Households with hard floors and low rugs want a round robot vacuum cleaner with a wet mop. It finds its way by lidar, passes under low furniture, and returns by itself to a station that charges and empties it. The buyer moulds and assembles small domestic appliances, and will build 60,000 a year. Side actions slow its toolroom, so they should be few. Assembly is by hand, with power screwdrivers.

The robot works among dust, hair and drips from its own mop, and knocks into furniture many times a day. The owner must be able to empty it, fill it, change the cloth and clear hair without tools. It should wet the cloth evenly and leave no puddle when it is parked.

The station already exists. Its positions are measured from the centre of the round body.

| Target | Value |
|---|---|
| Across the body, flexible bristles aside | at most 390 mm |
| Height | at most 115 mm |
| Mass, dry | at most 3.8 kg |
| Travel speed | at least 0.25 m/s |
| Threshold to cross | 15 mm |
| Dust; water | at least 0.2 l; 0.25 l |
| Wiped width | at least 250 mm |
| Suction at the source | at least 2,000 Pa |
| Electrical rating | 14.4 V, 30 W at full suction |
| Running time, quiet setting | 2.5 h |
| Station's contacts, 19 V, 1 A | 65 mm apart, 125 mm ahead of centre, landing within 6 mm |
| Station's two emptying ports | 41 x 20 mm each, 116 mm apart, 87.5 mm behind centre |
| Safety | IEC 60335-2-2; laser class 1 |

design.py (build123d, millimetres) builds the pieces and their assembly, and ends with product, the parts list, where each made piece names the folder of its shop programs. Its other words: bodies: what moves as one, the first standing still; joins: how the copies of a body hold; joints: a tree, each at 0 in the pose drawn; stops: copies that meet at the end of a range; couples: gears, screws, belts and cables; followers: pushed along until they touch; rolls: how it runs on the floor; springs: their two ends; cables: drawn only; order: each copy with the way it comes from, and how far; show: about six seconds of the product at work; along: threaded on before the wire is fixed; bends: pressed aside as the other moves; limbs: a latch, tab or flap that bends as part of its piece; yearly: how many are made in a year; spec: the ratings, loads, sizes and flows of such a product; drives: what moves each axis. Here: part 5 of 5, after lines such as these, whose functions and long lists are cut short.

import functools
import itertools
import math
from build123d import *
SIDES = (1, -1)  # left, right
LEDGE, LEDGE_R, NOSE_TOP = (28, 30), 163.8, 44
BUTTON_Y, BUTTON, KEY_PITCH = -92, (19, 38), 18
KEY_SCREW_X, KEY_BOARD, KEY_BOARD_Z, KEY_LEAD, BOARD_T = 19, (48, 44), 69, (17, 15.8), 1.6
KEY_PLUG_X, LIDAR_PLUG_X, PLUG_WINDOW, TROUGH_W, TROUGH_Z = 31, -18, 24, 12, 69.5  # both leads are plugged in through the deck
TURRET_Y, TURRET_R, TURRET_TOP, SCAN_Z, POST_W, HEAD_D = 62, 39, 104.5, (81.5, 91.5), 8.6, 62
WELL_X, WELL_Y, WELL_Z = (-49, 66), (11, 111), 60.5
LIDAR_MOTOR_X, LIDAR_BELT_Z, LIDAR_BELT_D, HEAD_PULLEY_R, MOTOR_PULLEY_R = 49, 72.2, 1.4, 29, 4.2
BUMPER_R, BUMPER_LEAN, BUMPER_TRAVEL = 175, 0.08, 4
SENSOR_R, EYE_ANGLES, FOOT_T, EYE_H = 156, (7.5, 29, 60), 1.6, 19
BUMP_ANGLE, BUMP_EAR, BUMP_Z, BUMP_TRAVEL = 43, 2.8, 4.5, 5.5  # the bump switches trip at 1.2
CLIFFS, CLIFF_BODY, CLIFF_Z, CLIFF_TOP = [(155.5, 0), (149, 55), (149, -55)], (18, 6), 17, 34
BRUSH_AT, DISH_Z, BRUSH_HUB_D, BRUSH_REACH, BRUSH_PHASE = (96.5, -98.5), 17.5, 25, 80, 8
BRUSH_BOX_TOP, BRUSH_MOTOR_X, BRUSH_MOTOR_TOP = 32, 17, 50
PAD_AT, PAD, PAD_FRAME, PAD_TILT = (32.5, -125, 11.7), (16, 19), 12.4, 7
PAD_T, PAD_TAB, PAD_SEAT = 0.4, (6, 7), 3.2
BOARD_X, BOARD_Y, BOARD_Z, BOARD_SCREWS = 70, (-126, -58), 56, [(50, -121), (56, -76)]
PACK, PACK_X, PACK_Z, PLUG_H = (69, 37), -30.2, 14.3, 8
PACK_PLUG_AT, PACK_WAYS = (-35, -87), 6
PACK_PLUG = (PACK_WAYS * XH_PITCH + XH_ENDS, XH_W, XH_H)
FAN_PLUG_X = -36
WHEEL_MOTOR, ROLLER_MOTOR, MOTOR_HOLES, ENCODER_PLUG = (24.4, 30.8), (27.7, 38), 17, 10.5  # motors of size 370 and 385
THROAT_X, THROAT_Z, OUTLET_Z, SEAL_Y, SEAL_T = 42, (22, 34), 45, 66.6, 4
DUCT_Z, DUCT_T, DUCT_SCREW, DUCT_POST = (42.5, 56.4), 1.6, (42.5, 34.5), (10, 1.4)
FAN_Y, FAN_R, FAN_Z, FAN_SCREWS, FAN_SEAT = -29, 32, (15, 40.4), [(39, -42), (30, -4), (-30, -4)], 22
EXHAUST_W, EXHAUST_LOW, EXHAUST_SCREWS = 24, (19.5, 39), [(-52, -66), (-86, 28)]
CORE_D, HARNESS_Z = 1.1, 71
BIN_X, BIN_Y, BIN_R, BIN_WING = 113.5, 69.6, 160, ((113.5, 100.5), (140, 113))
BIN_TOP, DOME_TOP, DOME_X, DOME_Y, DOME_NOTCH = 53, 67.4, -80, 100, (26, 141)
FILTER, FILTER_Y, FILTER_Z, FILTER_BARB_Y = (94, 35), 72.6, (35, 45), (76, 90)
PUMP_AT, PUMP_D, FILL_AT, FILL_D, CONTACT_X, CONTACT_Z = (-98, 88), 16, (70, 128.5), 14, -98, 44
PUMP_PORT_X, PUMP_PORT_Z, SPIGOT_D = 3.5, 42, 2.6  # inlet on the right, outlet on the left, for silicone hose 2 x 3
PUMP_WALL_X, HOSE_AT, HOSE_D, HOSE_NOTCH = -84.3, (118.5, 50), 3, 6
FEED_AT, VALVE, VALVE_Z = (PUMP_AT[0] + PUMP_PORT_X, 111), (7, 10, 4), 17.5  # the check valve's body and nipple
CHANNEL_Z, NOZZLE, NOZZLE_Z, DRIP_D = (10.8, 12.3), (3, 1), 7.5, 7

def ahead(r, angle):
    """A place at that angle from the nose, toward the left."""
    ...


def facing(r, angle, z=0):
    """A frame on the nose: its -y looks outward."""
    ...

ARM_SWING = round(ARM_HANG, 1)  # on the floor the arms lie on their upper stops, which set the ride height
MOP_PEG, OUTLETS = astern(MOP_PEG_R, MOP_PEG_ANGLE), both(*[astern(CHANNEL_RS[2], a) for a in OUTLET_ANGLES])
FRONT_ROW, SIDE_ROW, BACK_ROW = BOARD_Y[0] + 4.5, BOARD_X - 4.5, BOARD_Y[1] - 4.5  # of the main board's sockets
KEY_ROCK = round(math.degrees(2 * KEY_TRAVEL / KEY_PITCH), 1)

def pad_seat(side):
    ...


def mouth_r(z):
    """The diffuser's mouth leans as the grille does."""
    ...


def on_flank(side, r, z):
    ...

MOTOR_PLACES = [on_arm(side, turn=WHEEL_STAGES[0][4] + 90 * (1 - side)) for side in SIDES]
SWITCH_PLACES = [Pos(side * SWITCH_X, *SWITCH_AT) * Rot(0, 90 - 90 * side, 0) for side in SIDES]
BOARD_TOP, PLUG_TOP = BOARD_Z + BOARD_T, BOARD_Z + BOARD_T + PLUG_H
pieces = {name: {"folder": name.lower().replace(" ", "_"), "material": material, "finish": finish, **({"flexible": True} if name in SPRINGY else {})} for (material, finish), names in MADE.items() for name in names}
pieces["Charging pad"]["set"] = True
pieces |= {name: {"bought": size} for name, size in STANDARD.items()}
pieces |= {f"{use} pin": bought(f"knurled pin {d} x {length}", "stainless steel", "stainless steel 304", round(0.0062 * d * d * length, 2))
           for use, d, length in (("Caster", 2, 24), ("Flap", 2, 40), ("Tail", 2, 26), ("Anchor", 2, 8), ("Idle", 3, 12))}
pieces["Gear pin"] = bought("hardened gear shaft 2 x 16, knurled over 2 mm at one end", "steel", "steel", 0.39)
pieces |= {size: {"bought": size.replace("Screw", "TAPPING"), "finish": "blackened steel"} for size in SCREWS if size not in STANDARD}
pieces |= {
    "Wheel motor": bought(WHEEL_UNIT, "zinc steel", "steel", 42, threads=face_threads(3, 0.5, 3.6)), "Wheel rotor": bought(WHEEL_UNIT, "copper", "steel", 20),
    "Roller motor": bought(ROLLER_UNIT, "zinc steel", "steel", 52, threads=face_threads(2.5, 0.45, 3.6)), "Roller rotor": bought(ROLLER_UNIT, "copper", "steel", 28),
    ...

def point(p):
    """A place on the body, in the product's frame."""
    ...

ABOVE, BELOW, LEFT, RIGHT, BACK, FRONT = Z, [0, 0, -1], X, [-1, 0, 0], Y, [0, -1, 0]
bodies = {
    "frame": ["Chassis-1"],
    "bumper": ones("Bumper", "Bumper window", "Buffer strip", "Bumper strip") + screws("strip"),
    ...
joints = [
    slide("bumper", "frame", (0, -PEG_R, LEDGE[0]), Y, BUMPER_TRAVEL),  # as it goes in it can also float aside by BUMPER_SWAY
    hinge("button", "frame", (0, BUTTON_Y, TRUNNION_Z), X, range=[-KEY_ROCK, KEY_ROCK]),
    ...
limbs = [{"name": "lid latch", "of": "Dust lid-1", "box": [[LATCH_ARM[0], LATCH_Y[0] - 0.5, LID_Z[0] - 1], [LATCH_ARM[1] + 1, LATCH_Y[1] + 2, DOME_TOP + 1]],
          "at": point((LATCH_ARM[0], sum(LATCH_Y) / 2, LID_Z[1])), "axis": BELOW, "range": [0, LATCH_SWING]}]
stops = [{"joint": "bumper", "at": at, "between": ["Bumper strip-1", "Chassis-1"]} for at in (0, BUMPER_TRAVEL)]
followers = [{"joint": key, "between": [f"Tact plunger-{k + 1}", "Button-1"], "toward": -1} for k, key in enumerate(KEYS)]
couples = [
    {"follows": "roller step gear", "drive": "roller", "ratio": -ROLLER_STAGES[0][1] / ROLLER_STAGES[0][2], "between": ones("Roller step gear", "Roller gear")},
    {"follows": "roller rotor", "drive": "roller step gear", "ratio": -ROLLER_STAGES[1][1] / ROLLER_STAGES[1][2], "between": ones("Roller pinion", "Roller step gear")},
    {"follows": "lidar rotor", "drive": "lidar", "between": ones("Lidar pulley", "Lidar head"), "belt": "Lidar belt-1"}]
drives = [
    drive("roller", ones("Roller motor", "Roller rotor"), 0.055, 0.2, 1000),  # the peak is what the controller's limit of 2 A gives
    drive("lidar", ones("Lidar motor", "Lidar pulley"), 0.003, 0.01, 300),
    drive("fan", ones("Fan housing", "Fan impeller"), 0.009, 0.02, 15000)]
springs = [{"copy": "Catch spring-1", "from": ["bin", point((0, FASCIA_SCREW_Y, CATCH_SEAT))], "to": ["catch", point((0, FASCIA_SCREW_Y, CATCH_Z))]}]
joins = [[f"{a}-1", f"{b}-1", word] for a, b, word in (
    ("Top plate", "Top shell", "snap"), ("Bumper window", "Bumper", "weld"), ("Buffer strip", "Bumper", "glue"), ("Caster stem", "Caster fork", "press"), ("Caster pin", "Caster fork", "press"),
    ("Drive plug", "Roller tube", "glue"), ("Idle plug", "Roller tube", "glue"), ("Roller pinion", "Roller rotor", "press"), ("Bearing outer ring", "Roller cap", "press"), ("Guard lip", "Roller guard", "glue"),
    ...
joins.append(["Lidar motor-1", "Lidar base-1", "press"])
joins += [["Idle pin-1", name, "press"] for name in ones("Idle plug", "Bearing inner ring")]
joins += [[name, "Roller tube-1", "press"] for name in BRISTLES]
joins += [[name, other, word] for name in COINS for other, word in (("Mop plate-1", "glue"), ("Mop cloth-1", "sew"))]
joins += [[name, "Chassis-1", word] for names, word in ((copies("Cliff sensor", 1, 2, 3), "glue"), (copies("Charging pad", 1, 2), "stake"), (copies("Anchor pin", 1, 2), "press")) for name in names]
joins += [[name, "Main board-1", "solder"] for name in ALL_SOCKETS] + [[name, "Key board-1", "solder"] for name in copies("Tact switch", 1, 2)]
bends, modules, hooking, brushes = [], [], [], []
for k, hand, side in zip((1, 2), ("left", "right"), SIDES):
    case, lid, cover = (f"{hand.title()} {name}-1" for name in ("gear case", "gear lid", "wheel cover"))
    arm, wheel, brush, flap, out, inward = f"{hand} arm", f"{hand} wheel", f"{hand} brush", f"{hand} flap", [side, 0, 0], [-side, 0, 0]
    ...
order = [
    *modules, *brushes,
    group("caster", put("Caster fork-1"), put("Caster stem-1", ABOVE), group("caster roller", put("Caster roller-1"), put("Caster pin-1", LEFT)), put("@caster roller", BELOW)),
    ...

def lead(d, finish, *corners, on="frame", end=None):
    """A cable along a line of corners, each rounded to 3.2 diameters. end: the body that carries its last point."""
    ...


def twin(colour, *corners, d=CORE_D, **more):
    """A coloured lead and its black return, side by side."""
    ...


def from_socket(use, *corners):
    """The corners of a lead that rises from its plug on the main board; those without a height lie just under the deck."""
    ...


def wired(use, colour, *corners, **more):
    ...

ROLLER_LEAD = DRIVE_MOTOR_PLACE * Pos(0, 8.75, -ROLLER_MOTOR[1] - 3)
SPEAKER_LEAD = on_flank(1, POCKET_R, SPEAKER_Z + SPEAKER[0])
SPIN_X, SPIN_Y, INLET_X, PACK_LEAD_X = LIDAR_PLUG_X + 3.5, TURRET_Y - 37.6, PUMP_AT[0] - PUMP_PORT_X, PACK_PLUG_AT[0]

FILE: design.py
cables = [
    *wired("nose cliff", "yellow", ahead(*CLIFFS[0]), facing(*CLIFFS[0], CLIFF_TOP)),
    *wired("key", "white", (KEY_PLUG_X, -42), (KEY_LEAD[0], -42, KEY_BOARD_Z - 2.4), (KEY_LEAD[0], BUTTON_Y + KEY_LEAD[1] + 8.25, KEY_BOARD_Z - 2.4)),
    *wired("roller", "red", (42, ROLLER_LEAD.position.Y), Pos(42 - ROLLER_LEAD.position.X, 0) * ROLLER_LEAD, ROLLER_LEAD),
    *wired("speaker", "blue", (72, -24), (100, -14), (100, 56), (SPEAKER_LEAD.position.X - 6, 56), tuple(SPEAKER_LEAD.position)[:2], SPEAKER_LEAD),
    *wired("lidar", "red", (LIDAR_PLUG_X, WELL_Y[0] + 4), (LIDAR_PLUG_X, WELL_Y[0] + 11, WELL_Z + 4), (LIDAR_PLUG_X, TURRET_Y - 36, WELL_Z + 4)),
    *wired("fan", "red", (FAN_PLUG_X, FAN_Y + 5), (FAN_PLUG_X, FAN_Y + 5, EXHAUST_LOW[0] + 6)),
    *wired("pump", "blue", (-72, -24), (CONTACT_X, -14), (CONTACT_X, BIN_Y - 2.6), (CONTACT_X, BIN_Y - 2.6, BIN_TOP - 0.3)),
    # The pack's lead lies in a loop beside it, and is long enough to be plugged in with the pack outside its bay
    *twin("red", (PACK_X, -100, 44), *[(PACK_LEAD_X, y, z) for y, z in ((-100, 44), (-100, 16.5), (-73, 16.5), (-73, 35), (PACK_PLUG_AT[1], 35), (PACK_PLUG_AT[1], BOARD_Z - PACK_PLUG[2]))], d=1.4),
    # The lidar comes with its harness: the motor's two cores end in the same seven-way plug
    *twin("yellow", (SPIN_X, BACK_ROW, PLUG_TOP), (SPIN_X, BACK_ROW, HARNESS_Z), (SPIN_X, WELL_Y[0] + 4, HARNESS_Z),
          *[(*p, WELL_Z + 4) for p in ((SPIN_X + 6, SPIN_Y), (LIDAR_MOTOR_X, SPIN_Y), (LIDAR_MOTOR_X, TURRET_Y - 12.2))]),
    *twin("red", (CONTACT_X, BIN_Y + 3.9, 48), (CONTACT_X, PUMP_AT[1] - 7, 48), on="bin"),
    lead(HOSE_D, "clear", (INLET_X, PUMP_AT[1] + 10, PUMP_PORT_Z), (INLET_X, *HOSE_AT), (-72, *HOSE_AT), (-72, HOSE_AT[0], 16), on="bin"),
    lead(HOSE_D, "clear", (FEED_AT[0], PUMP_AT[1] + 10, PUMP_PORT_Z), (*FEED_AT, PUMP_PORT_Z), (*FEED_AT, VALVE_Z + VALVE[1] + VALVE[2] - 0.3), on="bin")]
for k, hand, side in zip((0, 1), ("left", "right"), SIDES):
    encoder = MOTOR_PLACES[k] * Pos(0, ENCODER_PLUG, -WHEEL_MOTOR[1] - 4.7)
    switch, cliff, tab = SWITCH_PLACES[k] * Pos(-2.9, -1, 0), facing(*CLIFFS[k + 1], CLIFF_TOP), pad_seat(side) * Pos(side * (PAD[0] / 2 - 3), 0, PAD_SEAT + PAD_T)
    bump, brush = ahead(SENSOR_R - 6, side * BUMP_ANGLE), (side * (BRUSH_AT[0] - 8.5), BRUSH_AT[1] - 2)
    cables += [
        *wired(f"{hand} wheel", "red", (side * 74, -49), (side * 86, -48), (encoder.position.X, encoder.position.Y + 1.5), encoder, end=f"{hand} arm"),
        *wired(f"{hand} drop", "yellow", (side * 92, -80), (side * 95, -66), tuple(switch.position)[:2], Pos(0, 0, 6.4) * switch),
        *wired(f"{hand} brush", "red", brush, (*brush, BRUSH_MOTOR_TOP + 2.5)),
        *wired(f"{hand} cliff", "yellow", (side * 88, -93), tuple(cliff.position)[:2], cliff),
        *wired(f"{hand} bump", "green", bump, (*bump, NOSE_TOP + 2 * BUMP_Z)),
        lead(1.2, ("red plastic", "black plastic")[k], *from_socket(f"{hand} pad", (side * 28, -134), (tab.position.X, -134, 40), tab * Pos(0, 0, 8), tab))]
    for use, angle, bend in zip(("inner", "middle", "outer"), EYE_ANGLES, ((137, 7.5), (143, 29), (144, 56.5))):
        cables += wired(f"{hand} {use} eye", "white", ahead(bend[0], side * bend[1]), facing(SENSOR_R - 5, side * angle, NOSE_TOP + 16), facing(SENSOR_R + 3, side * angle, NOSE_TOP + 16))


def working(turns):
    """The brushes, rollers, fan and lidar, after so many turns of the lidar."""
    return {"lidar": 360 * turns, "left brush": -240 * turns, "right brush": 240 * turns, "roller": 480 * turns, "fan": -720 * turns, "caster roller": 640 * turns}


product = {
    "name": "Lidar robot vacuum with mop",
    "yearly": 60000,
    "pieces": pieces, "bodies": bodies, "joins": joins, "joints": joints, "stops": stops, "limbs": limbs, "couples": couples, "followers": followers, "drives": drives, "springs": springs, "bends": bends, "cables": cables, "order": order,
    "rolls": {"along": FRONT, "wheels": [["left wheel", "Tyre-1"], ["right wheel", "Tyre-2"]]},
    "show": [{"move": {"left arm": ARM_SWING, "right arm": ARM_SWING}, "seconds": 0.6},
             {"move": {"button": KEY_ROCK}, "seconds": 0.2}, {"move": {"button": 0}, "seconds": 0.2},
             {"move": {"roll": 300, **working(3)}, "seconds": 2.2, "steady": True},
             {"move": {"roll": 325, "bumper": BUMPER_TRAVEL, **working(3.5)}, "seconds": 0.4},
             {"move": {"roll": 280, "bumper": 0, "caster": 180, **working(4.5)}, "seconds": 0.6},
             {"move": {"roll": 0, **working(6)}, "seconds": 1.4},
             {"move": {"left arm": 0, "right arm": 0}, "seconds": 0.5}],
    # The air's two flows are before and behind the filter; the water's is from the check valve to the far nozzle.
    "spec": {"grams": 3300, "volts": 14.4, "watts": 30, "run_hours": 2.5,
             "flows": [{"of": "air", "in": point((0, SEAL_Y - 8, sum(THROAT_Z) / 2)), "out": point((0, BIN_Y + 20, FILTER_Z[0] - 5)), "bore": 8},
                       {"of": "air", "in": point((0, BIN_Y + 20, OUTLET_Z + 5)), "out": point(on_flank(-1, mouth_r(DUCT_Z[0]) - 5, DUCT_Z[0])), "bore": 6},
                       {"of": "water", "in": point((*FEED_AT, VALVE_Z - 2)), "out": point((*OUTLETS[2], CHANNEL_Z[1] + 1)), "bore": 1}]}}
